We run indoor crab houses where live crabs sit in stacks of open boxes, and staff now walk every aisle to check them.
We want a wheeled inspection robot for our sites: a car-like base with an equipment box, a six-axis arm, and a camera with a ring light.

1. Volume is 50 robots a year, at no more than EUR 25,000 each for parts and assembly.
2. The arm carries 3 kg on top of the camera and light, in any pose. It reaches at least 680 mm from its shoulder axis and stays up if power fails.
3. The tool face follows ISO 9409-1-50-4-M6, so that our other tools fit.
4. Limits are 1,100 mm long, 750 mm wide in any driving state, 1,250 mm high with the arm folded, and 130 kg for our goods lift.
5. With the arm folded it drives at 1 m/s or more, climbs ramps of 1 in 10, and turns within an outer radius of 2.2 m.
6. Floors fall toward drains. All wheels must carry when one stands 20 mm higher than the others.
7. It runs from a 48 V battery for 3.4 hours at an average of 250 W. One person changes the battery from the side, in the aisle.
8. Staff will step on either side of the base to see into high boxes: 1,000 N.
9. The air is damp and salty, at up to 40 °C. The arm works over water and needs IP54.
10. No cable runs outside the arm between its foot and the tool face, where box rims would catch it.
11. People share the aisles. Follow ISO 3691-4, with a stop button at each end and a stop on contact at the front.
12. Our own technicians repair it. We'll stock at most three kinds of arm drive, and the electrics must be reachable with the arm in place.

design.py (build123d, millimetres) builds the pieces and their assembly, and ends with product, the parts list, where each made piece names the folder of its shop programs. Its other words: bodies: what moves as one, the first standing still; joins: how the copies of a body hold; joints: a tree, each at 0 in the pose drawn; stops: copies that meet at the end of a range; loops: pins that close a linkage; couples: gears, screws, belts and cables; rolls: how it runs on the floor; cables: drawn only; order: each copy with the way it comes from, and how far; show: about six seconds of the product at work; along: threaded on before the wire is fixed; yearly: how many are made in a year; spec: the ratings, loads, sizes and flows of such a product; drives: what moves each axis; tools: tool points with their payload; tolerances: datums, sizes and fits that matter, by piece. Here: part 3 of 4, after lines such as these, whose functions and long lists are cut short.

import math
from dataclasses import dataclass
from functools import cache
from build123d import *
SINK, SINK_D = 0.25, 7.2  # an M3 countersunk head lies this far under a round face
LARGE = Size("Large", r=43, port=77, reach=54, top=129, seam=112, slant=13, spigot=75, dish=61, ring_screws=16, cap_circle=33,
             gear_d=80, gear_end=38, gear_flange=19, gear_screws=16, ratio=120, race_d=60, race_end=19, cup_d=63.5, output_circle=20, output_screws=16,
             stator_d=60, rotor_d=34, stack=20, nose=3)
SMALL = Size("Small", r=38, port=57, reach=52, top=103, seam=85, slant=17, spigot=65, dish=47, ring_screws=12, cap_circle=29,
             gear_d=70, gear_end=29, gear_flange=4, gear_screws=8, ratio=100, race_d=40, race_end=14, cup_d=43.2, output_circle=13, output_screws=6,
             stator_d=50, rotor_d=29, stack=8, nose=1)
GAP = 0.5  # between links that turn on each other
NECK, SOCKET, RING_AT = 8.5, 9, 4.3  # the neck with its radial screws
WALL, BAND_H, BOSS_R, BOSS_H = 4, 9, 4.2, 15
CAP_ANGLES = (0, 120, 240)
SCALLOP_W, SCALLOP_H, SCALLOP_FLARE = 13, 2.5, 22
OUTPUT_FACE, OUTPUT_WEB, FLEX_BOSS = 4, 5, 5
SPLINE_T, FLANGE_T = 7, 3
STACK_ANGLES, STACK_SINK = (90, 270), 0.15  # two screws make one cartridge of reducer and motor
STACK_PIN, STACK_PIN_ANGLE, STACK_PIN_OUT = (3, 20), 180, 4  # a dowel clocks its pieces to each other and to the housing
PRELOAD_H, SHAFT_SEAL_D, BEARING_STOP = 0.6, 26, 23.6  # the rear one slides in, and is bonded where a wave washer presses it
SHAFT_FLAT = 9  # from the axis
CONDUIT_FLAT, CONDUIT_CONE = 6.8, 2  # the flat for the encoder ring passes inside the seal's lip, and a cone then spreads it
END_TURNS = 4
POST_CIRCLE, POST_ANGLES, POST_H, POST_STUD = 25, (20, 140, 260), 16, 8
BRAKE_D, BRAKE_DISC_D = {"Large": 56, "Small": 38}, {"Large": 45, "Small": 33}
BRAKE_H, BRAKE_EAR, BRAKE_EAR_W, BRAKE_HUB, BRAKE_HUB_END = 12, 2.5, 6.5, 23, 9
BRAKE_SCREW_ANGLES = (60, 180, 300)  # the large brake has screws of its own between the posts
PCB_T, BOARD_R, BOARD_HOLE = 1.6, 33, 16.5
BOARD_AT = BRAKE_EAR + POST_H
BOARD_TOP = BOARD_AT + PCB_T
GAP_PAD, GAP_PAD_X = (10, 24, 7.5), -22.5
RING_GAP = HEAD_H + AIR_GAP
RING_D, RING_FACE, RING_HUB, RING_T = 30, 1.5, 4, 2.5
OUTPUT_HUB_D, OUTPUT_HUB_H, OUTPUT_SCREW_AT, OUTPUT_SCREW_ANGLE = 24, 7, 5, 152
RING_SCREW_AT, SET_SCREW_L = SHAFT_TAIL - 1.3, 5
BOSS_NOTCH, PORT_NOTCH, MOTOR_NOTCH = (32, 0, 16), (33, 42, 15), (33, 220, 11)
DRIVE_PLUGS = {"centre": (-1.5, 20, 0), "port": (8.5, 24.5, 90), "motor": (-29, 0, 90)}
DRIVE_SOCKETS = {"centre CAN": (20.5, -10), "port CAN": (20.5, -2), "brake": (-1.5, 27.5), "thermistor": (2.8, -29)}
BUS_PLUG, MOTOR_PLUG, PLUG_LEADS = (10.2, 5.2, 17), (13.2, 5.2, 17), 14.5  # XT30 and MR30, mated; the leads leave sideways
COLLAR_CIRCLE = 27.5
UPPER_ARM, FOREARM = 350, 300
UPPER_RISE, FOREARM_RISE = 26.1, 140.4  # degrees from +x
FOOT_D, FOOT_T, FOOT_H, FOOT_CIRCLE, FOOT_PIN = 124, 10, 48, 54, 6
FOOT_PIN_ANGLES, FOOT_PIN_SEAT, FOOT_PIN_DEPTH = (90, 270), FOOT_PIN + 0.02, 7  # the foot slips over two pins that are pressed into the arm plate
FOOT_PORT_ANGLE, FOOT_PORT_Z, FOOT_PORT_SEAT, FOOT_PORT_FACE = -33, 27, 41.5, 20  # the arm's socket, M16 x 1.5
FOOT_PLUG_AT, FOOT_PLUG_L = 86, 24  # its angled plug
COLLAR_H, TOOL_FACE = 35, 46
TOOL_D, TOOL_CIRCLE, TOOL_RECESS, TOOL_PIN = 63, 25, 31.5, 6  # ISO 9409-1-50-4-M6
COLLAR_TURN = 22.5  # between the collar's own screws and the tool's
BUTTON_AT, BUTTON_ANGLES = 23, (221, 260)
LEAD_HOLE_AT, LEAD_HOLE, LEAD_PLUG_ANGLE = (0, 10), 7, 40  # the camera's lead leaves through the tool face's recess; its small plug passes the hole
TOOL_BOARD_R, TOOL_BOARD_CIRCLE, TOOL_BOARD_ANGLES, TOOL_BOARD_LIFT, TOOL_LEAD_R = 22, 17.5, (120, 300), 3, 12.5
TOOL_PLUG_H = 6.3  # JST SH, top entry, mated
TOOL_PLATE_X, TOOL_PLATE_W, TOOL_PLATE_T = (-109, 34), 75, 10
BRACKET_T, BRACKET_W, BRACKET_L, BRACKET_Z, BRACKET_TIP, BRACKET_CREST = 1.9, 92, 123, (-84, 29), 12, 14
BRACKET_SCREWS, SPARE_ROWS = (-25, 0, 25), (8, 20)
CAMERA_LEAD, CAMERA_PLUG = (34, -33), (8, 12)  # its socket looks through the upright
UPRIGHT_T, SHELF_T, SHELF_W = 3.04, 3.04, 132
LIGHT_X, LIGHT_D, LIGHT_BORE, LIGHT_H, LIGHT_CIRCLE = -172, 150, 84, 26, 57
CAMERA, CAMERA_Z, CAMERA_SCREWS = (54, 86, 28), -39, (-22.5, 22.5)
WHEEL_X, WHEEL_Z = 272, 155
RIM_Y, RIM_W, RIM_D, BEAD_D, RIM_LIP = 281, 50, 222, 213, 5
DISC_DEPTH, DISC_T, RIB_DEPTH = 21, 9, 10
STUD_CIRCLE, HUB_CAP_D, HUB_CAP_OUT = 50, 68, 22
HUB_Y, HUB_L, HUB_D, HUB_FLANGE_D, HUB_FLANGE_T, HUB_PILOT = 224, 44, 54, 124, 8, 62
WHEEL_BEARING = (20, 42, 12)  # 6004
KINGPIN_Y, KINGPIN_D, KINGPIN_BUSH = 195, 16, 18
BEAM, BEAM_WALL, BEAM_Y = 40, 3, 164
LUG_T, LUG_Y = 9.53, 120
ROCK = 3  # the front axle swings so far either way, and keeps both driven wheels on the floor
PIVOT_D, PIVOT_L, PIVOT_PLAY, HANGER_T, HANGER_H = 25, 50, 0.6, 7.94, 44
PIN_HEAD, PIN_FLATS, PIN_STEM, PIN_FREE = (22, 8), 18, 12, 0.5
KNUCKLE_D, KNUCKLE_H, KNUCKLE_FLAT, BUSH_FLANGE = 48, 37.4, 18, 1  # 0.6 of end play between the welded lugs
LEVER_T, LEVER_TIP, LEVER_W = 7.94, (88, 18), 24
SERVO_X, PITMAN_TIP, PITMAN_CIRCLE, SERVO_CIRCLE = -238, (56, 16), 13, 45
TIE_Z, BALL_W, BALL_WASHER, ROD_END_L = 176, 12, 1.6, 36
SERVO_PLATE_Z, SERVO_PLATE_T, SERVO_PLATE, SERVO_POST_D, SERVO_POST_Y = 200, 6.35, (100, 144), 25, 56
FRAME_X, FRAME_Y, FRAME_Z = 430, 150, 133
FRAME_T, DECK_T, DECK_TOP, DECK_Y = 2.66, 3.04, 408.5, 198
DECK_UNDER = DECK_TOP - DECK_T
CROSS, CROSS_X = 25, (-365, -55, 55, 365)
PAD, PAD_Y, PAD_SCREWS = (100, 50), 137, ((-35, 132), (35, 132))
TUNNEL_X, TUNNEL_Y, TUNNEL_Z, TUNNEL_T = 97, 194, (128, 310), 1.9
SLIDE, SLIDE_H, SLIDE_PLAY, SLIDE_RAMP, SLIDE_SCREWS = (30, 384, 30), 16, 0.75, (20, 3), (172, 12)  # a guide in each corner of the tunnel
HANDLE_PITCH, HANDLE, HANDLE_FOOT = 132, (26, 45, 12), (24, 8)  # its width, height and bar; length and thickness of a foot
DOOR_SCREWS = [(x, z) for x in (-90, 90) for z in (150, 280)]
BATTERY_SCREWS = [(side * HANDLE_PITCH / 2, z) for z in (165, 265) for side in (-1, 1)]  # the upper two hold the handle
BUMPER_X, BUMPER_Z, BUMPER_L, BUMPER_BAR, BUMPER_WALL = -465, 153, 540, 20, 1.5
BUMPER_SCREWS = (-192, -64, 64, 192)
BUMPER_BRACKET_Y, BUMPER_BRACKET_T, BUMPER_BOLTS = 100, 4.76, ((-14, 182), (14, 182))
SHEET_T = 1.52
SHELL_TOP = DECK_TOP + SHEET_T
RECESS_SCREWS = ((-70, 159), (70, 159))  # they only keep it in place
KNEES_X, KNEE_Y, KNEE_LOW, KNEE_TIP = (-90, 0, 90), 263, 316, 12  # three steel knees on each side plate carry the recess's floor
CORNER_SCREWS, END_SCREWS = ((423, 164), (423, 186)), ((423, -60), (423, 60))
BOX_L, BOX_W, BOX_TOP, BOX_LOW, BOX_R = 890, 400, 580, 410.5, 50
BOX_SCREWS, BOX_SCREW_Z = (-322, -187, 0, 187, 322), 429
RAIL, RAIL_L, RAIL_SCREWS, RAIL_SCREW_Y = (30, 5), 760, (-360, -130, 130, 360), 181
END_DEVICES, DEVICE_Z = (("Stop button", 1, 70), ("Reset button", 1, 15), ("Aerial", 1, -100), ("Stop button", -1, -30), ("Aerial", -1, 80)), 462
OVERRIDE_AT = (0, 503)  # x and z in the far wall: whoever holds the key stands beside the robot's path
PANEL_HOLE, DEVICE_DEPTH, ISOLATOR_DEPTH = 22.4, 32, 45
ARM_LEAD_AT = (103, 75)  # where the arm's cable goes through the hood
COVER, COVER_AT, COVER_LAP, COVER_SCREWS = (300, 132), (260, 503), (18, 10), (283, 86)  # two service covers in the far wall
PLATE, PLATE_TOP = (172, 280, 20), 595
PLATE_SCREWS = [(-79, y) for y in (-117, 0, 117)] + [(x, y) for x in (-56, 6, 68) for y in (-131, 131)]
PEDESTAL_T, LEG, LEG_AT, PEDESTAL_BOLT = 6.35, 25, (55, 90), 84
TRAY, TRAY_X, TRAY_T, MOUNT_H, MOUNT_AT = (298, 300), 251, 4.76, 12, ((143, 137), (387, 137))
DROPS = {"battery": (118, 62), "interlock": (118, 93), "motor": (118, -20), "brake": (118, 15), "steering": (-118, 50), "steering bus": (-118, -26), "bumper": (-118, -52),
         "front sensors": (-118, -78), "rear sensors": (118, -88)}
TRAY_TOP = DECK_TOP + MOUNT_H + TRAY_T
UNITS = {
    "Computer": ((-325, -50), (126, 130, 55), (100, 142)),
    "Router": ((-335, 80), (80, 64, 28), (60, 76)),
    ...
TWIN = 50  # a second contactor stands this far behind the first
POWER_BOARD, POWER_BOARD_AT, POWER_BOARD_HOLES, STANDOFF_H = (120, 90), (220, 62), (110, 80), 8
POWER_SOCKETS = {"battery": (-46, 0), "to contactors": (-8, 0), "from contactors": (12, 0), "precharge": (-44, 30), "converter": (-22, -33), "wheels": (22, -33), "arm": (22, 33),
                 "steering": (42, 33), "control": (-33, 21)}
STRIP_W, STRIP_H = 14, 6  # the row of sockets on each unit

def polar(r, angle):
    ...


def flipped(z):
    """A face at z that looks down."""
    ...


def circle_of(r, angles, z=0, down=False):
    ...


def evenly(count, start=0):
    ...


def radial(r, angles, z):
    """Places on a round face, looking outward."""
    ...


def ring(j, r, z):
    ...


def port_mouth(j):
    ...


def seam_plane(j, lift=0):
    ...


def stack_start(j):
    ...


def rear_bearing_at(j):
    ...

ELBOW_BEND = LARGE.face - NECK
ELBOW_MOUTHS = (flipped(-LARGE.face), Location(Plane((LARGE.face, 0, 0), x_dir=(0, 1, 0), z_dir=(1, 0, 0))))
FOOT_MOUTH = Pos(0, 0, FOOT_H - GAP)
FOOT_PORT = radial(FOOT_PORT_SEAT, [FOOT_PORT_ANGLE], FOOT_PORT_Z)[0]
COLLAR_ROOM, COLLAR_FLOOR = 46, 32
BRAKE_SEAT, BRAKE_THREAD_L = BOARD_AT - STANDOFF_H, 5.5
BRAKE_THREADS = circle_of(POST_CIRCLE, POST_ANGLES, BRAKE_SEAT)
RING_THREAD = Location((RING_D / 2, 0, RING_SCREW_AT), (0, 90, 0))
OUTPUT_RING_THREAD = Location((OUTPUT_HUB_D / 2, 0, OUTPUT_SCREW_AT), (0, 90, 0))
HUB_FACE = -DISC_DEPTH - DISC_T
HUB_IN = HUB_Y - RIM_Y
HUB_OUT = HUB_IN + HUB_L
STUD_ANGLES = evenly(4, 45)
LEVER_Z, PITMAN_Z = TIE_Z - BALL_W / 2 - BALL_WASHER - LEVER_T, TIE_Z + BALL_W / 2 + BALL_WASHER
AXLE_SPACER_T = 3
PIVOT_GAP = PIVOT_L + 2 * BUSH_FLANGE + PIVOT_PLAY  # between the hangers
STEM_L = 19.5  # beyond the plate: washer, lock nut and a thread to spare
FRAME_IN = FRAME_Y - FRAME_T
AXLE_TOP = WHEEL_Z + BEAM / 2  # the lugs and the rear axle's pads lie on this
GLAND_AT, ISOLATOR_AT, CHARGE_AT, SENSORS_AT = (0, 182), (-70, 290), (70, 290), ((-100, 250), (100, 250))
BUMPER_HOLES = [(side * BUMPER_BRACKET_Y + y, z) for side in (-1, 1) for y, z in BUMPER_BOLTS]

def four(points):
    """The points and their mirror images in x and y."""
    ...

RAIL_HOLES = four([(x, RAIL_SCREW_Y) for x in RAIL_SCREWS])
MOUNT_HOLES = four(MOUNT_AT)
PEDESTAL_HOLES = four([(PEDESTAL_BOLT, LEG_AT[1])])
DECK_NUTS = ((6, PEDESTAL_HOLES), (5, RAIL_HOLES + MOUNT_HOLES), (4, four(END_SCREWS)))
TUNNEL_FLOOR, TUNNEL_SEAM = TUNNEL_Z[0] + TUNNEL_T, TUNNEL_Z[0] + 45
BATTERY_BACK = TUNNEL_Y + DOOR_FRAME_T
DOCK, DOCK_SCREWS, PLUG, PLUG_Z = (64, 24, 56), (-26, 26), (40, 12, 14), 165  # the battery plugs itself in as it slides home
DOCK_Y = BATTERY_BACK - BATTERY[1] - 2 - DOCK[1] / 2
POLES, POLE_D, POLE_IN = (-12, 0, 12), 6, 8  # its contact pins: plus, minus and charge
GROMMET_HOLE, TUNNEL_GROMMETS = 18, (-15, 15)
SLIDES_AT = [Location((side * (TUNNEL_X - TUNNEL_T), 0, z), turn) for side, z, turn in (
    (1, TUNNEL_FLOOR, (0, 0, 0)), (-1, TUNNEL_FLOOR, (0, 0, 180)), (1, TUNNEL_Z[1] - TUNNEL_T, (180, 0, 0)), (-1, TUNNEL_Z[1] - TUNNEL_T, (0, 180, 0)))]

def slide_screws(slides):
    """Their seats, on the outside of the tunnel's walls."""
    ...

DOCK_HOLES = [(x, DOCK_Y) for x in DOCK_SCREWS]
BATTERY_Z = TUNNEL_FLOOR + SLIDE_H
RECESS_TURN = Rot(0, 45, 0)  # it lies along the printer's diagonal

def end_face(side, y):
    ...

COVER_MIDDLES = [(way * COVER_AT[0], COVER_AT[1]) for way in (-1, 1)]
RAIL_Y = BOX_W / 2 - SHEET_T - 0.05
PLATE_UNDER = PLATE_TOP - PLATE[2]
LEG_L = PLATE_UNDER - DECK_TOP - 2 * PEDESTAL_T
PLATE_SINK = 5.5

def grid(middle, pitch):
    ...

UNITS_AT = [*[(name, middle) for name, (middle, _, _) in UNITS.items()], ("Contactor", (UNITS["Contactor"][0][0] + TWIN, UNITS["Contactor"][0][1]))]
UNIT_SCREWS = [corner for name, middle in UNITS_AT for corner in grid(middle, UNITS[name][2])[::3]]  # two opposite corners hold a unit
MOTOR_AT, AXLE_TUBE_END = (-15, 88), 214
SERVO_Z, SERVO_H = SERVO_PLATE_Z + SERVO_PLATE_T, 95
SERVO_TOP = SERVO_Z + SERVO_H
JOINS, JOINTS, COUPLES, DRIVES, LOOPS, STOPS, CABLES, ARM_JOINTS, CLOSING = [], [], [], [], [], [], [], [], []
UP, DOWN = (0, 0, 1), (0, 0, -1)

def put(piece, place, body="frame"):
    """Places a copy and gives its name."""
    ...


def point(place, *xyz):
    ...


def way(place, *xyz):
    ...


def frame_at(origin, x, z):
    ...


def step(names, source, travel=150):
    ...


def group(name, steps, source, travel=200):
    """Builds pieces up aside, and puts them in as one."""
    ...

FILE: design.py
def screws(piece, places, body="frame", travel=40):
    """Places screws or nuts and gives their steps: each comes in along its own z."""
    by_way = {}
    for place in places:
        by_way.setdefault(tuple(round(v, 4) for v in way(place, 0, 0, 1)), []).append(put(piece, place, body))
    return [step(names, source, travel) for source, names in by_way.items()]


def join(how, first, *others):
    JOINS.extend([first, other, how] for other in others)


def hinge(name, on, moves, place, **more):
    JOINTS.append({"name": name, "type": "hinge", "on": on, "moves": moves, "at": point(place, 0, 0, 0), "axis": way(place, 0, 0, 1), **more})


def bearing(size, place, shaft_body, seat_body):
    return put(f"Bearing {size} inner ring", place, shaft_body), put(f"Bearing {size} outer ring", place, seat_body)


def ring_screws(j, mouth, body):
    return screws("Ring screw", [mouth * place for place in ring(j, j.neck_d / 2 - SINK, -RING_AT)], body, 14)

def arm_joint(name, j, at, case, output_at, output, number):
    """The steps that build one joint: its housing lies at `at` in the body `case`, its output flange at `output_at` in the body `output`.
    The cap waits in CLOSING until the harness is threaded and plugged."""
    size, rotor, back, front, rear = j.name, f"{name} rotor", at * Pos(0, 0, j.back), way(at, 0, 0, -1), way(at, 0, 0, 1)
    housing, carrier, plate, stator, spline, outer, seal = [put(f"{size} {piece}", at, case) for piece in
                                                            ("housing", "motor carrier", "bearing plate", "stator", "circular spline", "output bearing outer ring", "joint seal")]
    shaft, magnets, generator = [put(f"{size} {piece}", at, rotor) for piece in ("rotor shaft", "rotor", "wave generator")]
    flange, inner, cup = [put(f"{size} {piece}", output_at, output) for piece in ("output flange", "output bearing inner ring", "flexspline")]
    tube_at = at * Rot(0, 0, OUTPUT_SCREW_ANGLE)
    conduit, tube_seal = put(f"{size} cable tube", tube_at, output), put("Tube seal", at * flipped(j.shaft_start), rotor)
    front_bearing, rear_bearing = [bearing(6704, at * Pos(0, 0, z), rotor, case) for z in (j.gear_end + 2.5, rear_bearing_at(j))]
    wave, shaft_seal = put("Wave washer", back * Pos(0, 0, -1 - PRELOAD_H), case), put("Shaft seal", at * Pos(0, 0, j.gear_end + 1.5) * flipped(0), case)
    pin = put("Dowel 3x20", at * Pos(*polar(j.gear_circle, STACK_PIN_ANGLE), j.band + STACK_PIN_OUT - STACK_PIN[1]), case)
    brake, disc, motor_ring = put(f"{size} brake", back, case), put(f"{size} brake disc", back, rotor), put("Motor encoder ring", back, rotor)
    ring_seat = tube_at * Pos(0, 0, j.back + BOARD_TOP + RING_GAP)
    board, output_ring = put("Drive board", back * Pos(0, 0, BOARD_AT), case), put("Output encoder ring", ring_seat, output)
    plugs = [put("Motor connector" if use == "motor" else "Bus connector", back * Location((x, y, BOARD_TOP), (0, 0, turn)), case) for use, (x, y, turn) in DRIVE_PLUGS.items()]
    gasket, cap = put(f"{size} cap gasket", at * Location(seam_plane(j)), case), put(f"{size} cap", at, case)
    cable_bush = put("Cable bush", output_at * Pos(0, 0, OUTPUT_FACE - OUTPUT_WEB), output)
    join("glue", carrier, stator, rear_bearing[1])
    join("press", carrier, pin)
    join("press", plate, front_bearing[1], shaft_seal)
    join("glue", shaft, magnets, generator)  # the wave generator in a retaining compound that a puller breaks
    join("press", shaft, front_bearing[0], rear_bearing[0])
    join("press", generator, tube_seal)
    join("glue", flange, conduit, cable_bush)
    join("press", housing, seal)
    join("solder", board, *plugs)
    on, moves, sign = (output, case, 1) if number < 2 else (case, output, -1)
    turned = POSE[name]
    hinge(name, on, moves, at, range=[-LIMIT[name] - turned, LIMIT[name] - turned])
    hinge(rotor, case, rotor, back * Pos(0, 0, -4))
    COUPLES.append({"follows": rotor, "drive": name, "ratio": sign * j.ratio, "between": [generator, cup], "unit": True})
    ARM_JOINTS.append((j, at, case, output))
    DRIVES.append({"joint": name, "by": [stator, magnets], "brake": True, **RATING[size]})
    if j is LARGE:
        posts = screws("Screw M3x16", [back * p for p in circle_of(POST_CIRCLE, BRAKE_SCREW_ANGLES, BRAKE_SEAT)], case) + screws("Standoff", [back * p for p in BRAKE_THREADS], case)
        pad = put("Thermal pad", back * Pos(GAP_PAD_X, 0, BRAKE_H), case)
        join("glue", brake, pad)  # by its adhesive face
        posts.append(step(pad, rear, 40))
    else:
        posts = screws("Board post", [back * p * Rot(0, 0, a) for p, a in zip(circle_of(POST_CIRCLE, POST_ANGLES, BRAKE_EAR), POST_ANGLES)], case)
    drive = [step(carrier, front), step(pin, rear), step(stator, front), step(wave, front), step(rear_bearing, front),
             *group(f"{name} shaft", [step(shaft, rear), step(magnets, rear)], front),
             *group(f"{name} plate", [step(plate, front), step(front_bearing, rear), step(shaft_seal, front)], front),
             step(generator, front), step(tube_seal, front), step([spline, cup], front), step([outer, inner], front),
             *screws("Cartridge screw", [at * p for p in circle_of(j.gear_circle, STACK_ANGLES, j.band - STACK_SINK)], case, 70),
             step([brake, disc], rear), *posts, step(motor_ring, rear)]
    CLOSING.extend([step(gasket, rear, 40), step(cap, rear, 60),
                    *screws("Cap screw M3x12", [at * p for p in circle_of(j.cap_circle, CAP_ANGLES[:1], j.top - SCALLOP_H)], case),
                    *screws("Cap screw M3x25", [at * p for p in circle_of(j.cap_circle, CAP_ANGLES[1:], j.top - SCALLOP_H)], case)])
    return [step(housing, rear), *group(f"{name} drive", drive, front),
            *screws(f"Screw M3x{j.gear_flange + 21}", [at * p for p in circle_of(j.gear_circle, j.gear_angles, j.gear_end - SPLINE_T - j.gear_flange, down=True)], case, 70),
            step(seal, front), *group(f"{name} output", [step(flange, front), step(conduit, rear), step(cable_bush, front)], front),
            *screws(f"Screw M4x{j.race_end + 6}", [output_at * p for p in circle_of(j.output_circle, evenly(j.output_screws), OUTPUT_FACE - OUTPUT_WEB, down=True)], output),
            *group(f"{name} board", [step(board, rear), step(plugs, rear, 20)], rear, 60),
            *screws("Screw M3x6", [back * p for p in circle_of(POST_CIRCLE, POST_ANGLES, BOARD_TOP)], case),
            # With the board fast, both rings are set on their foils: the motor's through the open port, the output's over the low side of the seam.
            *screws("Set screw M2x5", [back * RING_THREAD * Pos(0, 0, SHAFT_FLAT + SET_SCREW_L - RING_D / 2)], rotor, 50), step(output_ring, rear, 40),
            *screws("Set screw M2x5", [ring_seat * OUTPUT_RING_THREAD * Pos(0, 0, CONDUIT_FLAT + SET_SCREW_L - OUTPUT_HUB_D / 2)], output, 40)]


# How far each joint is drawn from the middle of its range, and its limit either way. Only the arm controller's safety-rated monitor keeps the arm off the box and off itself.
# Drive board and controller each store a joint's count of turns; the brake keeps it true while the power is off.
POSE = {"base": 0, "shoulder": round(UPPER_RISE - 90, 1), "elbow": round(UPPER_RISE - FOREARM_RISE, 1) * -1, "wrist 1": 0, "wrist 2": 0, "wrist 3": 0}
LIMIT = {"base": 360, "shoulder": 360, "elbow": 160, "wrist 1": 360, "wrist 2": 360, "wrist 3": 360}
# Large: 0.8 N m x 120 x 80% = 77, held to the reducer's 75; 110 at 13 A; 3,560 rpm. Small: 0.27 N m x 100 x 80% = 21, held to 15; 36 at 6 A; 3,950 rpm.
# Large brake: 100 N of springs x 2 faces x 0.3 x 20 mm (lining 35 to 45). A coil gets 48 V for 0.2 s to lift, and the board then pulses it down to 17 V, 2 W.
RATING = {"Large": {"rated": 75, "peak": 110, "speed": 178}, "Small": {"rated": 15, "peak": 36, "speed": 237}}

X, Y, Z = Vector(1, 0, 0), Vector(0, 1, 0), Vector(0, 0, 1)
ALONG_UPPER, ALONG_FOREARM = [Vector(c, 0, s) for c, s in (polar(1, UPPER_RISE), polar(1, FOREARM_RISE))]
FOOT_AT = Pos(0, 0, PLATE_TOP)
J1 = frame_at((0, 0, PLATE_TOP + FOOT_H), -Y, Z)
J2 = frame_at(point(J1, LARGE.reach, 0, LARGE.port), ALONG_UPPER, -Y)
J3 = frame_at(J2.position + ALONG_UPPER * UPPER_ARM, -ALONG_UPPER, -Y)
ELBOW_AT = frame_at(J3.position + Y * LARGE.reach, ALONG_FOREARM, Y)
J4 = frame_at(ELBOW_AT.position + ALONG_FOREARM * FOREARM - Y * SMALL.port, -ALONG_FOREARM, Y)
J5 = frame_at(J4.position - Y * SMALL.reach - X * SMALL.port, Y, X)
J6 = frame_at(J5.position - X * SMALL.reach - Z * SMALL.port, X, Z)
TOOL_AT = J6 * Pos(0, 0, -TOOL_FACE)
TOOL_BOARD_AT = J6 * Pos(0, 0, TOOL_BOARD_LIFT - COLLAR_FLOOR)
UPPER_TUBE_AT = J2 * port_mouth(LARGE)
FOREARM_TUBE_AT = ELBOW_AT * ELBOW_MOUTHS[1]


def arm():
    """The steps from the foot to the ring light."""
    turned = lambda joint, x: frame_at(joint.position, x, way(joint, 0, 0, 1))
    foot, pins = put("Foot", FOOT_AT), [put("Dowel 6x16", FOOT_AT * place) for place in circle_of(FOOT_CIRCLE, FOOT_PIN_ANGLES, -10)]
    join("press", "Arm plate-1", *pins)
    steps = [step(pins, UP), *group("foot", [step(foot, UP), *screws("Foot socket", [FOOT_AT * FOOT_PORT])], UP),
             *screws("Screw M6x25", [FOOT_AT * p for p in circle_of(FOOT_CIRCLE, evenly(4, 45), FOOT_T)]), *screws("Foot plug", [FOOT_AT * FOOT_PORT])]
    steps += group("base joint", arm_joint("base", LARGE, J1, "turret", turned(J1, X), "frame", 0), UP) + ring_screws(LARGE, FOOT_AT * FOOT_MOUTH, "frame")
    steps += group("shoulder joint", arm_joint("shoulder", LARGE, J2, "upper arm", turned(J2, Z), "turret", 1), -Y) + ring_screws(LARGE, J1 * port_mouth(LARGE), "turret")
    steps += [step(put("Upper arm tube", UPPER_TUBE_AT, "upper arm"), ALONG_UPPER), *ring_screws(LARGE, UPPER_TUBE_AT, "upper arm")]
    steps += group("elbow joint", arm_joint("elbow", LARGE, J3, "upper arm", turned(J3, ALONG_FOREARM), "forearm", 2), ALONG_UPPER)
    steps += ring_screws(LARGE, J3 * port_mouth(LARGE), "upper arm")
    steps += [step(put("Elbow", ELBOW_AT, "forearm"), Y), *ring_screws(LARGE, ELBOW_AT * ELBOW_MOUTHS[0], "forearm")]
    steps += [step(put("Forearm tube", FOREARM_TUBE_AT, "forearm"), ALONG_FOREARM), *ring_screws(LARGE, FOREARM_TUBE_AT, "forearm")]
    steps += group("wrist 1 joint", arm_joint("wrist 1", SMALL, J4, "forearm", turned(J4, X), "wrist link 1", 3), ALONG_FOREARM)
    steps += ring_screws(SMALL, J4 * port_mouth(SMALL), "forearm")
    steps += group("wrist 2 joint", arm_joint("wrist 2", SMALL, J5, "wrist link 1", turned(J5, Z), "wrist link 2", 4), -Y) + ring_screws(SMALL, J5 * port_mouth(SMALL), "wrist link 1")
    steps += group("wrist 3 joint", arm_joint("wrist 3", SMALL, J6, "wrist link 2", J6 * Rot(0, 0, COLLAR_TURN), "tool", 5), -X)
    steps += ring_screws(SMALL, J6 * port_mouth(SMALL), "wrist link 2") + CLOSING
    seats = [J6 * place for place in circle_of(TOOL_BOARD_CIRCLE, TOOL_BOARD_ANGLES, -COLLAR_FLOOR)]
    collar = [step(put("Tool collar", J6, "tool"), DOWN), step([put("Tool board spacer", seat, "tool") for seat in seats], UP),
              step(put("Tool board", TOOL_BOARD_AT, "tool"), UP), *screws("Screw M3x10", [seat * Pos(0, 0, TOOL_BOARD_LIFT + PCB_T) for seat in seats], "tool")]
    for piece, place in zip(("Green button", "Blue button"), radial(SMALL.r, BUTTON_ANGLES, -BUTTON_AT)):
        collar += screws(piece, [J6 * place], "tool")
    lead_seal = put("Tool lead seal", J6 * Pos(*LEAD_HOLE_AT, 6 - TOOL_FACE), "tool")
    join("press", "Tool collar-1", lead_seal)
    collar.append(step(lead_seal, DOWN, 20))
    steps += group("collar", collar, DOWN, 40) + screws("Screw M3x25", [J6 * p for p in circle_of(COLLAR_CIRCLE, evenly(4, COLLAR_TURN), -GAP - SOCKET - 20, down=True)], "tool", 60)
    back, shelf_top = TOOL_PLATE_X[0], BRACKET_Z[0]
    gussets = [put("Gusset", TOOL_AT * upright(y), "tool") for y in (BRACKET_T - BRACKET_W / 2, BRACKET_W / 2)]
    plate, bracket, shelf = put("Tool plate", TOOL_AT, "tool"), put("Camera upright", TOOL_AT * crosswise(back - UPRIGHT_T), "tool"), put("Shelf", TOOL_AT * Pos(0, 0, shelf_top - SHELF_T), "tool")
    pin = put("Dowel 6x12", TOOL_AT * Pos(*polar(TOOL_CIRCLE, 45), -TOOL_PIN), "tool")
    join("press", plate, pin)
    join("weld", bracket, shelf, *gussets)  # TIG stitches, inside
    join("weld", shelf, *gussets)
    steps += group("tool plate", [step(plate, DOWN), step(pin, UP)], DOWN, 40)
    steps += screws("Tool screw M6x16", [TOOL_AT * p for p in circle_of(TOOL_CIRCLE, evenly(4), -TOOL_PLATE_T, down=True)], "tool")
    head = [step(shelf, UP), step(bracket, UP), step(gussets, UP), step(put("Camera", TOOL_AT * Pos(back - UPRIGHT_T, 0, CAMERA_Z), "tool"), -X),
            *screws("Cover screw M4x8", [TOOL_AT * Location((back, y, CAMERA_Z), (0, 90, 0)) for y in CAMERA_SCREWS], "tool"),
            step(put("Ring light", TOOL_AT * Pos(LIGHT_X, 0, shelf_top - SHELF_T), "tool"), DOWN),
            *screws("Screw M3x8", [TOOL_AT * Pos(LIGHT_X, 0) * p for p in circle_of(LIGHT_CIRCLE, (90, 180, 270), shelf_top)], "tool")]
    spares = [TOOL_AT * Location((back, y, SPARE_ROWS[1]), (0, 90, 0)) for y in BRACKET_SCREWS]
    head += screws("Spare screw", spares, "tool") + screws("Thin nut M4", [place * flipped(-UPRIGHT_T) for place in spares], "tool", 20)
    steps += group("camera head", head, -X)
    return steps + screws("Screw M4x10", [TOOL_AT * Location((back - UPRIGHT_T, y, -TOOL_PLATE_T / 2), (0, -90, 0)) for y in BRACKET_SCREWS], "tool")


SIDES = {"left": -1, "right": 1}
WHEEL_TURN = {"front": 31, "rear": 64}
LOCK = 36  # of the steering servo, either way; the wheels then stand at 26 and 18 degrees


def upright(y, facing=-1):
    """For a plate drawn in x and z, whose thickness runs from y toward facing."""
    return Location(Plane.XZ.offset(-y)) if facing < 0 else frame_at((0, y, 0), -X, Y)


def crosswise(x):
    """For a plate drawn in y and z, whose thickness runs from x toward +x."""
    return Location(Plane.YZ.offset(x))


PIVOT_AT = frame_at((-WHEEL_X, 0, WHEEL_Z), Y, X)


def welded_frame():
    """MIG stitch welds throughout. It is welded upside down on its deck; the order shows it upright."""
    deck = put("Deck", Pos(0, 0, DECK_UNDER))
    members = [put("Cross member", Location((x, 0, DECK_UNDER - CROSS / 2), (90, 0, 0))) for x in CROSS_X]
    sides = [put("Side plate", upright(y)) for y in (-FRAME_IN, FRAME_Y)]
    ends = [put("Front plate", crosswise(-FRAME_X - FRAME_T)), put("Rear plate", crosswise(FRAME_X))]
    hangers = [put("Front hanger", PIVOT_AT * Pos(0, 0, -PIVOT_GAP / 2 - HANGER_T)), put("Rear hanger", PIVOT_AT * Pos(0, 0, PIVOT_GAP / 2))]
    tunnel, floor = put("Battery tunnel", Pos()), put("Tunnel floor", Pos())
    end, door_frame = put("Tunnel end", upright(-TUNNEL_Y)), put("Door frame", upright(TUNNEL_Y, 1))
    pads = [put("Axle pad", Location((WHEEL_X, s * PAD_Y, AXLE_TOP), (0, 0, 90 - 90 * s))) for s in SIDES.values()]
    nuts = [put(f"Weld nut M{d}", Pos(x, y) * flipped(DECK_UNDER)) for d, holes in DECK_NUTS for x, y in holes]
    knees = [[put("Recess knee", Rot(0, 0, 90 - 90 * s) * crosswise(x - FRAME_T / 2)) for x in KNEES_X] for s in SIDES.values()]
    join("weld", deck, *nuts, *members, *sides, *ends, *knees[0], *knees[1])
    join("weld", tunnel, floor, end, door_frame)
    for side, pad, row in zip(sides, pads, knees):
        join("weld", side, *ends, *hangers, tunnel, pad, *row)
    return [step(deck, UP), step(nuts, DOWN), step(members, DOWN), step(sides, DOWN), step(ends, DOWN), step(hangers, DOWN),
            *group("tunnel", [step(tunnel, UP), step(floor, DOWN), step(end, -Y), step(door_frame, Y)], DOWN, 250), step(pads, DOWN),
            step(knees[0], -Y), step(knees[1], Y)]


def pinned(piece, head, reach, body):
    """A shoulder pin with its washer and nut; head is the first plate's outer face, and the second's lies reach further on."""
    return [*screws(piece, [head * Pos(0, 0, PIN_FREE)], body, reach + STEM_L + 2), *screws("Washer M12", [head * flipped(-reach)], body),
            *screws("Lock nut M12", [head * flipped(-reach - 2.5)], body)]


def front_axle():
    """A pendulum axle: with it the frame stands on three points, and all four wheels carry."""
    body = "front axle"
    beam, boss = put("Axle beam", Location((-WHEEL_X, 0, WHEEL_Z), (90, 0, 0)), body), put("Pivot boss", PIVOT_AT, body)
    upper, lower = [[put(piece, Location((-WHEEL_X, s * KINGPIN_Y, z), (0, 0, 90 - 90 * s)), body) for s in SIDES.values()]
                    for piece, z in (("Kingpin lug", AXLE_TOP), ("Lower lug", AXLE_TOP - BEAM - LUG_T))]
    posts = [put("Servo post", Pos(-WHEEL_X, s * SERVO_POST_Y, SERVO_PLATE_Z), body) for s in SIDES.values()]
    bushes = [put("Kingpin bush", PIVOT_AT * place, body) for place in (Pos(0, 0, PIVOT_L / 2), flipped(-PIVOT_L / 2))]
    join("weld", beam, boss, *upper, *lower, *posts)
    join("press", boss, *bushes)
    hinge("axle swing", "frame", body, PIVOT_AT, range=[-ROCK, ROCK], holds_by="load")
    STOPS.extend({"joint": "axle swing", "at": s * ROCK, "between": [lug, f"Side plate-{k + 1}"]} for k, (s, lug) in enumerate(zip(SIDES.values(), upper)))
    weldment = [step(beam, UP), step(boss, X), step(upper, UP), step(lower, DOWN), step(posts, UP), step(bushes[0], X), step(bushes[1], -X)]
    return group(body, weldment, DOWN) + pinned("Pivot pin", PIVOT_AT * flipped(-PIVOT_GAP / 2 - HANGER_T), PIVOT_GAP + 2 * HANGER_T, "frame")


def wheel_place(end, side):
    x, s = WHEEL_X * (1 if end == "rear" else -1), SIDES[side]
    c, n = polar(1, WHEEL_TURN[end])
    return frame_at((x, s * RIM_Y, WHEEL_Z), (c, 0, n), Y * s)


def studs(at, body):
    return screws("Wheel stud", [at * p for p in circle_of(STUD_CIRCLE, STUD_ANGLES, HUB_FACE - HUB_FLANGE_T, down=True)], body)


def wheel(end, side):
    at, body, out = wheel_place(end, side), f"{end} {side} wheel", Y * SIDES[side]
    rim, tyre, cap = put("Rim", at, body), put("Tyre", at * Pos(0, 0, -RIM_W / 2), body), put("Hub cap", at, body)
    join("press", rim, tyre)  # stretched over the lip
    return group(body, [step(rim, out), step(tyre, out), step(cap, -out)], out) + screws("Wheel nut", [at * p for p in circle_of(STUD_CIRCLE, STUD_ANGLES, -DISC_DEPTH)], body)


def steering():
    at = Pos(SERVO_X, 0, SERVO_Z)
    axle = "front axle"
    servo, output = put("Steering servo", at, axle), put("Steering servo output", at, "pitman")
    unit = [step(put("Servo plate", Pos(SERVO_X, 0, SERVO_PLATE_Z), axle), UP), step([servo, output], UP),
            *screws("Screw M6x12", [at * p for p in circle_of(SERVO_CIRCLE, evenly(4, 45), 6)], axle), step(put("Pitman arm", Pos(SERVO_X, 0, PITMAN_Z), "pitman"), DOWN),
            *screws("Cover screw M5x16", [Pos(SERVO_X, 0) * p for p in circle_of(PITMAN_CIRCLE, evenly(4, 45), PITMAN_Z, down=True)], "pitman")]
    steps = group("servo", unit, UP, 250) + screws("Screw M8x20", [Pos(-WHEEL_X, s * SERVO_POST_Y, SERVO_Z) for s in SIDES.values()], axle)
    hinge("steer", axle, "pitman", at, range=[-LOCK, LOCK])
    DRIVES.append({"joint": "steer", "by": [servo, output], "rated": 20, "peak": 40, "speed": 90})
    for side, s in SIDES.items():
        body, rod, spinning, out = f"{side} knuckle", f"{side} tie rod", f"front {side} wheel", Y * s
        pivot, at = Pos(-WHEEL_X, s * KINGPIN_Y, WHEEL_Z), wheel_place("front", side)
        knuckle = put("Knuckle", frame_at(pivot.position, X, out), body)
        lever = put("Steering lever", Pos(-WHEEL_X, s * KINGPIN_Y, LEVER_Z) * (Pos() if s > 0 else flipped(LEVER_T)), body)
        bushes = [put("Kingpin bush", pivot * place, body) for place in (Pos(0, 0, KNUCKLE_H / 2), flipped(-KNUCKLE_H / 2))]
        join("weld", knuckle, lever)
        join("press", knuckle, *bushes)
        steps += group(body, [step(knuckle, out), step(lever, X), step(bushes[0], UP), step(bushes[1], DOWN)], out)
        steps += pinned("Kingpin", pivot * Pos(0, 0, BEAM / 2 + LUG_T), BEAM + 2 * LUG_T, axle)
        hinge(f"{side} kingpin", axle, body, pivot)
        inner = Vector(SERVO_X + PITMAN_TIP[0], s * PITMAN_TIP[1], TIE_Z)
        outer = Vector(LEVER_TIP[0] - WHEEL_X, s * (KINGPIN_Y - LEVER_TIP[1]), TIE_Z)
        along = (outer - inner).normalized()
        tie = [step(put("Tie rod", frame_at((inner + outer) / 2, Z, along), rod), UP)]
        for eye, toward, carrier in ((inner, along, "pitman"), (outer, -along, body)):
            place = frame_at(eye, toward, Z)
            tie += [*screws("Thin nut M8", [place * Location((ROD_END_L + 4, 0, 0), (0, -90, 0))], rod),
                    step([put("Rod end", place, rod), put("Rod end ball", place, carrier)], -toward, 40)]
        steps += [{"group": rod, "steps": tie}, {"put": ["@" + rod], "path": [[22, 0, 0], list(out * 250)]}]
        steps += [step(put("Washer M8", Pos(eye) * Pos(0, 0, z), carrier), X, 25) for eye, z, carrier in ((inner, BALL_W / 2, "pitman"), (outer, -BALL_W / 2 - BALL_WASHER, body))]
        steps += screws("Screw M8x25", [Pos(inner) * flipped(-BALL_W / 2)], "pitman") + screws("Screw M8x25", [Pos(outer) * Pos(0, 0, BALL_W / 2)], body, 30)
        hinge(f"{side} ball", "pitman", rod, Pos(inner))
        LOOPS.append({"between": [rod, body], "at": list(outer), "axis": list(UP)})
        hub_copy, spacer = put("Front hub", at, spinning), put("Hub spacer", at * Pos(0, 0, HUB_IN + WHEEL_BEARING[2]), body)
        rings = [bearing(6004, at * Pos(0, 0, z), body, spinning) for z in (HUB_IN, HUB_OUT - WHEEL_BEARING[2])]
        join("press", hub_copy, rings[0][1], rings[1][1])
        steps += group(f"{side} hub", [step(hub_copy, out), *studs(at, spinning), step(rings[0], -out), step(spacer, out), step(rings[1], out)], out)
        steps += screws("Axle spacer", [at * Pos(0, 0, HUB_OUT)], body) + screws("Lock nut M16", [at * Pos(0, 0, HUB_OUT + AXLE_SPACER_T)], body)
        hinge(spinning, body, spinning, frame_at(point(at, 0, 0, HUB_IN + HUB_L / 2), X, Y))
    return steps


def rear_axle():
    axle, places = put("Transaxle", Pos(WHEEL_X, 0, WHEEL_Z)), {side: wheel_place("rear", side) for side in SIDES}
    shafts = [put("Half shaft", at, f"rear {side} wheel") for side, at in places.items()]
    steps = [step([axle, *shafts], DOWN, 200), *screws("Screw M8x20", [Pos(WHEEL_X + x, y) * flipped(AXLE_TOP - 12) for x, y in four(PAD_SCREWS)])]
    for (side, at), shaft in zip(places.items(), shafts):
        body, out = f"rear {side} wheel", Y * SIDES[side]
        steps += [step(put("Axle key", at, body), way(at, 1, 0, 0), 20), *group(f"{side} rear hub", [step(put("Rear hub", at, body), out), *studs(at, body)], out),
                  *screws("Washer M16", [at * Pos(0, 0, HUB_OUT)], body), *screws("Lock nut M16", [at * Pos(0, 0, HUB_OUT + 3)], body)]
        hinge(body, "frame", body, frame_at((WHEEL_X, SIDES[side] * (AXLE_TUBE_END - 30), WHEEL_Z), X, Y))
        # 500 W at 1,800 rpm, 20:1 at 90%, held to 1.3 m/s. One motor and one brake serve both wheels through the differential; each is listed with its half
        other = next(f"rear {name} wheel" for name in SIDES if name != side)
        DRIVES.append({"joint": body, "by": [axle, shaft], "rated": 24, "peak": 60, "speed": 480, "brake": True, "with": other})
    return steps


def battery_bay():
    socket = [put("Battery socket", Pos(0, DOCK_Y, TUNNEL_FLOOR)), *[put("Battery contact", Pos(x, DOCK_Y, TUNNEL_FLOOR)) for x in POLES]]
    steps = [step([put("Battery grommet", Pos(x, DOCK_Y, TUNNEL_Z[1])) for x in TUNNEL_GROMMETS], UP, 10)]
    for at in SLIDES_AT:
        steps += [{"put": [put("Battery slide", at)], "path": [way(at, -SLIDE_H, 0, SLIDE_H), [0, 400, 0]]}, *screws("Slide screw", slide_screws([at]))]
    return steps + [{"put": socket, "path": [[0, 0, SLIDE_H], [0, 400, 0]]}, *screws("Slide screw", [Pos(x, y) * flipped(TUNNEL_Z[0]) for x, y in DOCK_HOLES])]


def battery():
    """It goes in last, and is drawn out sideways by its handle with the robot whole."""
    door = upright(BATTERY_BACK, 1)
    drawer = [step(put("Battery", Pos(0, BATTERY_BACK, BATTERY_Z)), UP), step(put("Battery door", door), Y),
              *screws("Cover screw M6x12", [door * Pos(x, z, TUNNEL_T) for x, z in BATTERY_SCREWS[:2]]),
              step(put("Battery handle", door * Pos(0, BATTERY_SCREWS[-1][1], TUNNEL_T)), Y),
              *screws("Screw M6x20", [door * Pos(x, z, TUNNEL_T + HANDLE_FOOT[1]) for x, z in BATTERY_SCREWS[2:]], travel=60)]
    return [*group("battery", drawer, Y, 400), *screws("Cover screw M4x8", [door * Pos(x, z, TUNNEL_T) for x, z in DOOR_SCREWS])]


def bumper(end, turn):
    """Drawn for the front; turned about, the same bumper serves the rear."""
    out, inward = way(turn, -1, 0, 0), way(turn, 1, 0, 0)
    bar, brackets = put("Bumper bar", turn * Location((BUMPER_X, 0, BUMPER_Z), (90, 0, 0))), [put("Bumper bracket", turn * Pos(0, s * BUMPER_BRACKET_Y)) for s in SIDES.values()]
    join("weld", bar, *brackets)
    seats = [turn * Location((BUMPER_X - BUMPER_BAR / 2 + BUMPER_WALL, y, BUMPER_Z), (0, 90, 0)) for y in BUMPER_SCREWS]
    steps = [step(bar, UP), step(brackets, DOWN), step(put("Safety edge", turn * Pos(BUMPER_X - BUMPER_BAR / 2, 0, BUMPER_Z)), out),
             step([put("Bumper sleeve", seat) for seat in seats], inward, 40), *screws("Screw M5x30", [seat * Pos(0, 0, BUMPER_BAR) for seat in seats])]
    return [step(put("Bumper grommet", turn * Location((-FRAME_X - FRAME_T, *GLAND_AT), (0, -90, 0))), out, 10), *group(f"{end} bumper", steps, out),
            *screws("Screw M6x16", [turn * Location((-FRAME_X - FRAME_T - BUMPER_BRACKET_T, y, z), (0, -90, 0)) for y, z in BUMPER_HOLES]),
            *screws("Lock nut M6", [turn * Location((-FRAME_X, y, z), (0, 90, 0)) for y, z in BUMPER_HOLES], travel=20)]


def panel_mount(piece, face, t, depth=DEVICE_DEPTH):
    return screws(piece, [face], travel=70) + screws("Panel nut", [face * flipped(-t)], travel=depth + 5)


def electrics():
    steps = [s for piece, at in (("Isolator", ISOLATOR_AT), ("Charge socket", CHARGE_AT)) for s in panel_mount(piece, Location((FRAME_X + FRAME_T, *at), (0, 90, 0)), FRAME_T, ISOLATOR_DEPTH)]
    steps += [s for end in (-1, 1) for at in SENSORS_AT for s in panel_mount("Range sensor", Location((end * (FRAME_X + FRAME_T), *at), (0, end * 90, 0)), FRAME_T)]
    steps += screws("Rubber mount", [Pos(x, y, DECK_TOP) for x, y in MOUNT_HOLES])
    steps += [step([put(piece, Pos(0, 0, DECK_TOP + MOUNT_H)) for piece in ("Front tray", "Rear tray")], UP), *screws("Cover screw M5x10", [Pos(x, y, TRAY_TOP) for x, y in MOUNT_HOLES])]
    steps += [step([put("Tray grommet", Pos(x, y, TRAY_TOP)) for x, y in DROPS.values()], UP, 15)]
    steps += [step([put(name, Pos(*middle, TRAY_TOP)) for name, middle in UNITS_AT], UP), *screws("Cover screw M4x8", [Pos(x, y, TRAY_TOP + 2) for x, y in UNIT_SCREWS])]
    holes = grid(POWER_BOARD_AT, POWER_BOARD_HOLES)
    return steps + [*screws("Standoff", [Pos(x, y, TRAY_TOP) for x, y in holes]), step(put("Power board", Pos(*POWER_BOARD_AT, TRAY_TOP + STANDOFF_H)), UP),
                    *screws("Screw M3x6", [Pos(x, y, TRAY_TOP + STANDOFF_H + PCB_T) for x, y in holes])]


def pedestal():
    top, soles = put("Pedestal top", Pos(0, 0, PLATE_UNDER - PEDESTAL_T)), [put("Pedestal sole", Pos(0, s * LEG_AT[1], DECK_TOP)) for s in SIDES.values()]
    legs = [put("Pedestal leg", Pos(x, y, DECK_TOP + PEDESTAL_T + LEG_L / 2)) for x, y in four([LEG_AT])]
    join("weld", top, *legs)
    join("weld", soles[0], *legs[0::2])
    join("weld", soles[1], *legs[1::2])
    return [*group("pedestal", [step(top, UP), step(legs, DOWN), step(soles, DOWN)], UP),
            *screws("Bolt M6x16", [Pos(x, y, DECK_TOP + PEDESTAL_T) for x, y in PEDESTAL_HOLES], travel=25)]


def shell():
    both = (Pos(), Rot(0, 0, 180))
    steps = [step(put("Side recess", place * RECESS_TURN.inverse()), way(place, 0, -1, 0)) for place in both]
    steps += screws("Tapping screw", [Pos(x, y, DECK_TOP) for x, y in four(RECESS_SCREWS)])
    steps += [step([put(f"{end} {side} corner", Pos()) for end in ("Front", "Rear")], Y * s) for side, s in SIDES.items()]
    steps += [step([put("End shell", place) for place in both], UP), *screws("Tapping screw", [Pos(x, y, SHELL_TOP) for x, y in four(CORNER_SCREWS)]),
              *screws("Cover screw M4x10", [Pos(x, y, SHELL_TOP) for x, y in four(END_SCREWS)])]
    steps += [step([put("Left shell", Pos()), put("Right shell", Pos())], UP), step([put("Box rail", place * Pos(0, -RAIL_Y, SHELL_TOP)) for place in both], UP)]
    return steps + screws("Cover screw M5x16", [Pos(x, y, SHELL_TOP + RAIL[1]) for x, y in RAIL_HOLES])

def equipment_box():
    hood, faces = put("Hood", Pos()), [upright(s * BOX_W / 2, s) for s in SIDES.values()]
    walls = [put(piece, face * Pos(0, 0, -SHEET_T)) for piece, face in zip(("Box wall", "Service wall"), faces)]
    nuts = [put("Weld nut M4", faces[1] * Pos(x, z) * flipped(-SHEET_T)) for middle in COVER_MIDDLES for x, z in grid(middle, COVER_SCREWS)]
    join("weld", hood, *walls)  # TIG, ground flush
    join("weld", walls[1], *nuts)
    steps = [step(hood, UP), step(walls, DOWN, 200), step(nuts, -Y, 20), step(put("Hood grommet", Pos(*ARM_LEAD_AT, BOX_TOP)), UP, 10)]
    steps += [s for piece, side, y in END_DEVICES for s in panel_mount(piece, end_face(side, y), SHEET_T)]
    steps += panel_mount("Override key", faces[1] * Pos(*OVERRIDE_AT), SHEET_T)
    return [*group("box", steps, UP), *screws("Box screw", [face * Pos(x, BOX_SCREW_Z) for face in faces for x in BOX_SCREWS]),
            step(put("Arm plate", FOOT_AT), UP), *screws("Screw M5x20", [Pos(x, y, PLATE_TOP - PLATE_SINK) for x, y in PLATE_SCREWS])]


def service_covers():
    face = upright(BOX_W / 2, 1)
    return [step([put("Service cover", face * Pos(*middle)) for middle in COVER_MIDDLES], Y, 30),
            *screws("Box screw", [face * Pos(x, z, SHEET_T) for middle in COVER_MIDDLES for x, z in grid(middle, COVER_SCREWS)])]


# Every screw without a lock nut is set in medium threadlocker, which also seals the arm's radial holes.
ORDER = welded_frame() + battery_bay() + front_axle() + steering() + rear_axle() + bumper("front", Pos()) + bumper("rear", Rot(0, 0, 180)) + pedestal() + electrics()
ORDER += [s for end in WHEEL_TURN for side in SIDES for s in wheel(end, side)] + shell() + equipment_box() + arm() + service_covers() + battery()

# ---------------------------------------------------------------- Cables

BEND = 3.2  # diameters of a cable in the radius of its bends
# The arm's bus is three loose PTFE strands without a sheath: plus and minus of 1.5 mm2 and the twisted CAN pair. Diameter, place in the bundle and colour
STRANDS = {"plus": (2.1, Vector(1.2, -1.2, 0), "red plastic"), "minus": (2.1, Vector(-1.2, 1.2, 0), "black plastic"), "CAN": (1.6, Vector(-2.2, -2.2, 2.2), "yellow plastic")}
TOOL_STRAND_D = 1.6  # the last lead is of 0.75 mm2, which the tool board's Micro-Fit contacts take


def bent(body, place, d, *corners):
    """Points and headings along straight runs, with a bend at each corner."""
    corners = [Vector(c) for c in corners]
    headings = [(b - a).normalized() for a, b in zip(corners, corners[1:])]
    stops = [(corners[0], headings[0])]
    for spot, before, after in zip(corners[1:], headings, headings[1:]):
        reach = BEND * d * math.tan(math.radians(before.get_angle(after)) / 2)
        stops += [(spot - before * reach, before), (spot + after * reach, after)]
    return [[body, point(place, *spot), way(place, *heading)] for spot, heading in stops + [(corners[-1], headings[-1])]]


def backwards(stops):
    return [[body, spot, [-v for v in heading]] for body, spot, heading in reversed(stops)]


def cable(d, stops, finish="black rubber"):
    CABLES.append({"d": d, "finish": finish, "through": stops})


def lead(body, place, d, *corners, finish="black rubber"):
    cable(d, bent(body, place, d, *corners), finish)


def motor_leads(j, at, case):
    """Three phases, the winding's thermistor and the brake's flat pair come up past the board's rim."""
    top, winding, (x, y, _) = j.back + BOARD_TOP, stack_start(j) + j.stack + END_TURNS, DRIVE_PLUGS["motor"]
    beside = lambda r, aside, z: (Rot(0, 0, MOTOR_NOTCH[1]) * Pos(r, aside, z)).position
    if j is LARGE:  # out through the carrier's notch, and round the brake
        r, rise, level = 24.5, ((30, j.back - 2),), j.back + 8
        sensor = [beside(r, 4.5, winding), beside(31, 4.5, j.back - 1), beside(31, 4.5, level)]
    else:
        r, rise, level = 21.5, ((21.5, j.back + 5), (30, j.back + 14)), j.back + 3.5
        sensor = [beside(r, 4.5, winding), beside(r, 4.5, level)]
    for k in (-1, 0, 1):
        lead(case, at, 1.8, beside(r, 2 * k, winding), *[beside(out, 2 * k, z) for out, z in rise], beside(30, 2 * k, top + PLUG_LEADS),
             (x + 1.8 * k, y - MOTOR_PLUG[0] / 2, top + PLUG_LEADS), finish="blue plastic")
    for use, start in (("thermistor", sensor), ("brake", [(*polar(BRAKE_D[j.name] / 2, 100), level)])):
        x, y = DRIVE_SOCKETS[use]
        gap = (-9.3, math.copysign(28.8, y))
        lead(case, at, 1, *start, (*gap, level), (*gap, top + 11), (x, y, top + 11), (x, y, top), finish="grey plastic")


def bus_ways(j, at, case, output, strand):
    """From the board, more than half way round the axis in a slack loop that takes up the joint's twist, and down the cable tube; and from the board out through the port."""
    (d, shift, _), top = STRANDS[strand], j.back + BOARD_TOP
    in_bundle = lambda *corners: [Vector(c) + shift for c in corners]
    if strand == "CAN":
        (x, y), (u, v), level = DRIVE_SOCKETS["centre CAN"], DRIVE_SOCKETS["port CAN"], top + 12 - shift.Z
        loop = [(x, y, top), (x, y, level + shift.Z), *in_bundle((14, 12.5, level), (-11, 12.5, level), (-11, 0, level))]
        start = [(u, v, top), (u, v, level + shift.Z)]
    else:
        (x, y, _), (u, v, _), level = DRIVE_PLUGS["centre"], DRIVE_PLUGS["port"], top + PLUG_LEADS
        loop = [(x - BUS_PLUG[0] / 2, y + shift.Y / 2, level), *in_bundle((-15, 12, level), (-15, -14, level), (14, -14, level), (14, 0, level))]
        start = [(u + BUS_PLUG[1] / 2, v + shift.Y, level)]
    centre = bent(case, at, d, *loop, *in_bundle((0, 0, level), (0, 0, j.back))) + [[output, point(at, shift.X, shift.Y, OUTPUT_FACE - OUTPUT_WEB - 4), way(at, *DOWN)]]
    notch = polar(j.r - WALL - 3.2, PORT_NOTCH[1])
    return centre, bent(case, at, d, *start, *in_bundle((*notch, level), (*notch, j.back + 12), (j.reach - 12, 0, j.port), (j.reach - 2, 0, j.port)))


def arm_cables():
    """The bus runs from the foot's socket from board to board. Each lead is threaded with its plugs on, the last one from the tool's end."""
    for j, at, case, _ in ARM_JOINTS:
        motor_leads(j, at, case)
    for strand, (d, shift, colour) in STRANDS.items():
        centres, ports = zip(*[bus_ways(*joint, strand) for joint in ARM_JOINTS])
        foot = bent("frame", FOOT_AT * Rot(0, 0, FOOT_PORT_ANGLE) * Pos(0, shift.Y, FOOT_PORT_Z + shift.Z), d, (FOOT_PORT_SEAT - 11, 0, 0), (shift.X, 0, 0), (shift.X, 0, 8))
        elbow = bent("forearm", ELBOW_AT * Pos(shift), 4 * d, (0, 0, -ELBOW_BEND), (0, 0, 0), (FOREARM - 2 * SMALL.reach, 0, 0))
        for stops in (foot + backwards(centres[0]), ports[0] + backwards(centres[1]), ports[1] + backwards(ports[2]), centres[2] + elbow + backwards(ports[3]),
                      centres[3] + backwards(ports[4]), centres[4] + backwards(ports[5])):
            cable(d, stops, colour)
        cable(min(d, TOOL_STRAND_D), centres[5] + [["tool", point(TOOL_BOARD_AT, shift.X, shift.Y, PCB_T), list(DOWN)]], colour)
    boot = FOOT_AT * FOOT_PORT * Pos(0, FOOT_PLUG_L, FOOT_PLUG_AT - FOOT_PORT_SEAT)
    x, y, _ = end = terminal("Arm controller", 0)
    lead("frame", Pos(), 7, boot.position, point(boot, 0, 28, 0), (*ARM_LEAD_AT, boot.position.Z), (*ARM_LEAD_AT, 524), (60, 25, 524), (x, y, 524), end)


def tool_cables():
    board_top = TOOL_BOARD_LIFT - COLLAR_FLOOR + PCB_T
    tail, crest = SMALL.r - 17, board_top + TOOL_PLUG_H + 8
    # The buttons are screwed in with their leads free; the plugs then go down into the board from the collar's open top.
    for angle in BUTTON_ANGLES:
        lead("tool", J6 * Rot(0, 0, angle), 0.8, (tail, 0, -BUTTON_AT), (tail - 3, 0, -BUTTON_AT), (tail - 3, 0, crest), (TOOL_LEAD_R, 0, crest), (TOOL_LEAD_R, 0, board_top),
             finish="grey plastic")
    # The camera's lead comes up through tool plate, collar and board; above the board its cores turn over into their plug.
    (y, z), back, sheath_end, plug = CAMERA_LEAD, TOOL_PLATE_X[0] - UPRIGHT_T, board_top + 2, polar(TOOL_LEAD_R, LEAD_PLUG_ANGLE)
    lead("tool", J6, 0.8, (*LEAD_HOLE_AT, sheath_end), (*LEAD_HOLE_AT, crest), (*plug, crest), (*plug, board_top), finish="grey plastic")
    lead("tool", TOOL_AT, 3, (*LEAD_HOLE_AT, TOOL_FACE + sheath_end), (*LEAD_HOLE_AT, z), (-40, y, z), (back + CAMERA_PLUG[1], y, z))
    nose, light_top = back - CAMERA[0], BRACKET_Z[0] - SHELF_T
    lead("tool", TOOL_AT, 3, (nose, -30, CAMERA_Z), (nose - 11, -30, CAMERA_Z), (nose - 11, -20, light_top - 3), (nose - 11, -LIGHT_BORE / 2 + 1, light_top - 3))


def terminal(name, seat, behind=0):
    """A socket in a unit's row; seat runs from -2 to 2."""
    (x, y), (length, width, height), _ = UNITS[name]
    return x + behind - math.copysign(length / 2 - STRIP_W / 2, x), y + seat * width / 6, TRAY_TOP + height + STRIP_H


def on_board(name):
    return POWER_BOARD_AT[0] + POWER_SOCKETS[name][0], POWER_BOARD_AT[1] + POWER_SOCKETS[name][1], TRAY_TOP + STANDOFF_H + PCB_T


def arch(d, start, level, end, *by, finish="black rubber"):
    """Up from a socket, across at one level by some places, and down to the next."""
    lead("frame", Pos(), d, start, *[(*spot[:2], level) for spot in (start, *by, end)], end, finish=finish)


def drop(d, start, level, name, low, *onward, by=(), body="frame", finish="black rubber"):
    """Up from a socket, across, and down through a tray's grommet and the hatch under it; its last bend goes with the body that it ends on."""
    shaft = DROPS[name]
    stops = bent("frame", Pos(), d, start, *[(*spot[:2], level) for spot in (start, *by, shaft)], (*shaft, low), *onward)
    cable(d, stops[:-3] + [[body, *stop[1:]] for stop in stops[-3:]], finish)


def to_end_face(d, start, level, device, *by, finish="yellow plastic"):
    """Up from a socket, across, and down to the back of a device in one of the box's end faces."""
    _, side, y = device
    back = BOX_L / 2 - SHEET_T - DEVICE_DEPTH
    shaft = (side * (back - BEND * d - 2), y)
    lead("frame", Pos(), d, start, *[(*spot[:2], level) for spot in (start, *by, shaft)], (*shaft, DEVICE_Z), (side * back, y, DEVICE_Z), finish=finish)


def power_cables():
    red, black = "red plastic", "black plastic"
    isolator, motor, (main, charge) = FRAME_X - ISOLATOR_DEPTH, (WHEEL_X + MOTOR_AT[0], WHEEL_Z + MOTOR_AT[1]), TUNNEL_GROMMETS
    for pole, fork, colour in ((POLES[0], main, red), (POLES[1], main, black), (POLES[1], charge, black), (POLES[2], charge, red)):
        lead("frame", Pos(), 4 if fork == main else 3, (pole, DOCK_Y - 8, TUNNEL_FLOOR + DOCK[2]), (pole, DOCK_Y - 8, 200), (fork, DOCK_Y, 228), (fork, DOCK_Y, 240), finish=colour)
    lead("frame", Pos(), 9, (main, DOCK_Y, 240), (main, DOCK_Y, 345), (300, DOCK_Y, 345), (345, *ISOLATOR_AT), (isolator, *ISOLATOR_AT), finish=red)
    lead("frame", Pos(), 6, (charge, DOCK_Y, 240), (charge, DOCK_Y, 333), (charge, 105, 333), (315, 105, 333), (350, *CHARGE_AT), (FRAME_X - 25, *CHARGE_AT), finish=red)
    drop(9, on_board("battery"), 490, "battery", 360, (isolator + 10, ISOLATOR_AT[0], 360), (isolator + 10, ISOLATOR_AT[0], ISOLATOR_AT[1] + 10.5), finish=red)
    arch(6, on_board("to contactors"), 512, terminal("Contactor", -2), finish=red)
    arch(6, terminal("Contactor", -0.7), 506, terminal("Contactor", -2, TWIN), finish=red)
    arch(6, terminal("Contactor", -0.7, TWIN), 521, on_board("from contactors"), finish=red)
    arch(2.5, on_board("precharge"), 503, terminal("Contactor", 0.6), finish=red)
    arch(7, on_board("wheels"), 500, terminal("Wheel driver", 2), finish=red)
    arch(5, on_board("converter"), 485, terminal("Converter", 2), finish=red)
    arch(7, on_board("arm"), 535, terminal("Arm controller", 2), (90, 60), finish=red)
    drop(5, on_board("steering"), 548, "steering", 340, (SERVO_X, 12, 340), (SERVO_X, 12, SERVO_TOP), by=[(90, 50)], body="front axle", finish=red)
    drop(9, terminal("Wheel driver", 1), 530, "motor", 335, (motor[0], 30, 335), (motor[0], 30, motor[1] + 49))
    drop(5, terminal("Wheel driver", 0), 560, "brake", 315, (motor[0], 74, 315), (motor[0], 74, motor[1] + 38))
    arch(4, terminal("Converter", 1), 506, terminal("Router", 0), (60, -10), (-100, 20))
    arch(4, terminal("Converter", -1), 512, terminal("Computer", -2), (90, -60), (-100, -60))
    arch(4, terminal("Converter", -2), 520, terminal("Safety relay", -2.2))


def safety_cables():
    yellow, relay = "yellow plastic", lambda k, row=0: terminal("Safety relay", 0.4 * k - 1.8, -4.5 * row)
    rear_stop, reset, _, front_stop, _ = END_DEVICES
    arch(3, relay(0), 564, terminal("Arm controller", -2), (90, -70), (-100, -70), finish=yellow)
    arch(3, relay(0, 1), 560, terminal("Arm controller", -2.3), (90, -76), (-100, -76), finish=yellow)  # arm stowed
    arch(3, relay(10, 1), 518, on_board("control"), finish=yellow)  # precharge relay and charged signal
    arch(4, relay(1), 538, terminal("Wheel driver", -2), finish=yellow)
    to_end_face(4, relay(2), 559, front_stop, (90, -56), (-100, -56), (-370, -30))
    nose = BUMPER_X - BUMPER_BAR / 2 - 7
    drop(4, relay(3), 542, "bumper", 350, (-390, 0, 350), (-390, *GLAND_AT), (nose, *GLAND_AT), (nose, GLAND_AT[0], BUMPER_Z + 13), by=[(90, -50)])
    for end, name, start, level, low, by in ((-1, "front sensors", relay(4), 547, 342, [(90, -42), (-85, -42)]), (1, "rear sensors", relay(1, 1), 528, 324, [])):
        fork = (end * 360, 0, SENSORS_AT[0][1] + 20)
        drop(5, start, level, name, low, (*fork[:2], low), fork, by=by)
        for y, z in SENSORS_AT:
            lead("frame", Pos(), 3, fork, (*fork[:2], z), (fork[0], y, z), (end * (FRAME_X - DEVICE_DEPTH), y, z))
    # The rear edge's lead goes on from the rear sensors' fork.
    lead("frame", Pos(), 4, fork, (*fork[:2], GLAND_AT[1]), (-nose, *GLAND_AT), (-nose, GLAND_AT[0], BUMPER_Z + 13))
    (x, z), back, level = OVERRIDE_AT, BOX_W / 2 - SHEET_T - DEVICE_DEPTH, 555
    lead("frame", Pos(), 3, relay(5), (*relay(5)[:2], 530), (90, -25, 530), (x, -25, 530), (x, 45, 535), (x, 80, level), (x, back - 12, level), (x, back - 12, z), (x, back, z), finish=yellow)
    to_end_face(3, relay(6), 532, reset)
    to_end_face(4, relay(7), 550, rear_stop, (370, 60))
    drop(3, relay(8), 555, "interlock", 320, (FRAME_X - 15, CHARGE_AT[0], 320), (FRAME_X - 15, CHARGE_AT[0], CHARGE_AT[1] + 10.5), finish=yellow)
    arch(4, relay(9), 543, terminal("Contactor", 1.9, TWIN), finish=yellow)
    arch(4, relay(10), 538, terminal("Contactor", 1.9), finish=yellow)


def data_cables():
    grey, (_, _, rear_aerial, _, front_aerial) = "grey plastic", END_DEVICES
    arch(4, terminal("Computer", -1), 554, terminal("Wheel driver", -1), (-100, -65), (90, -65), finish=grey)
    drop(4, terminal("Computer", 0), 526, "steering bus", 330, (SERVO_X, -12, 330), (SERVO_X, -12, SERVO_TOP), body="front axle", finish=grey)
    arch(5, terminal("Computer", 1), 516, terminal("Arm controller", -0.6), finish=grey)
    arch(5, terminal("Computer", 1.6), 520, terminal("Router", -2), finish=grey)
    arch(3, terminal("Computer", 2.2), 502, terminal("Inertial unit", 0), finish=grey)
    to_end_face(3, terminal("Router", 1), 490, front_aerial, finish="black plastic")
    to_end_face(3, terminal("Router", 2), 553, rear_aerial, (-100, 10), (90, 10), (300, -100), finish="black plastic")


arm_cables()
tool_cables()
power_cables()
safety_cables()
data_cables()
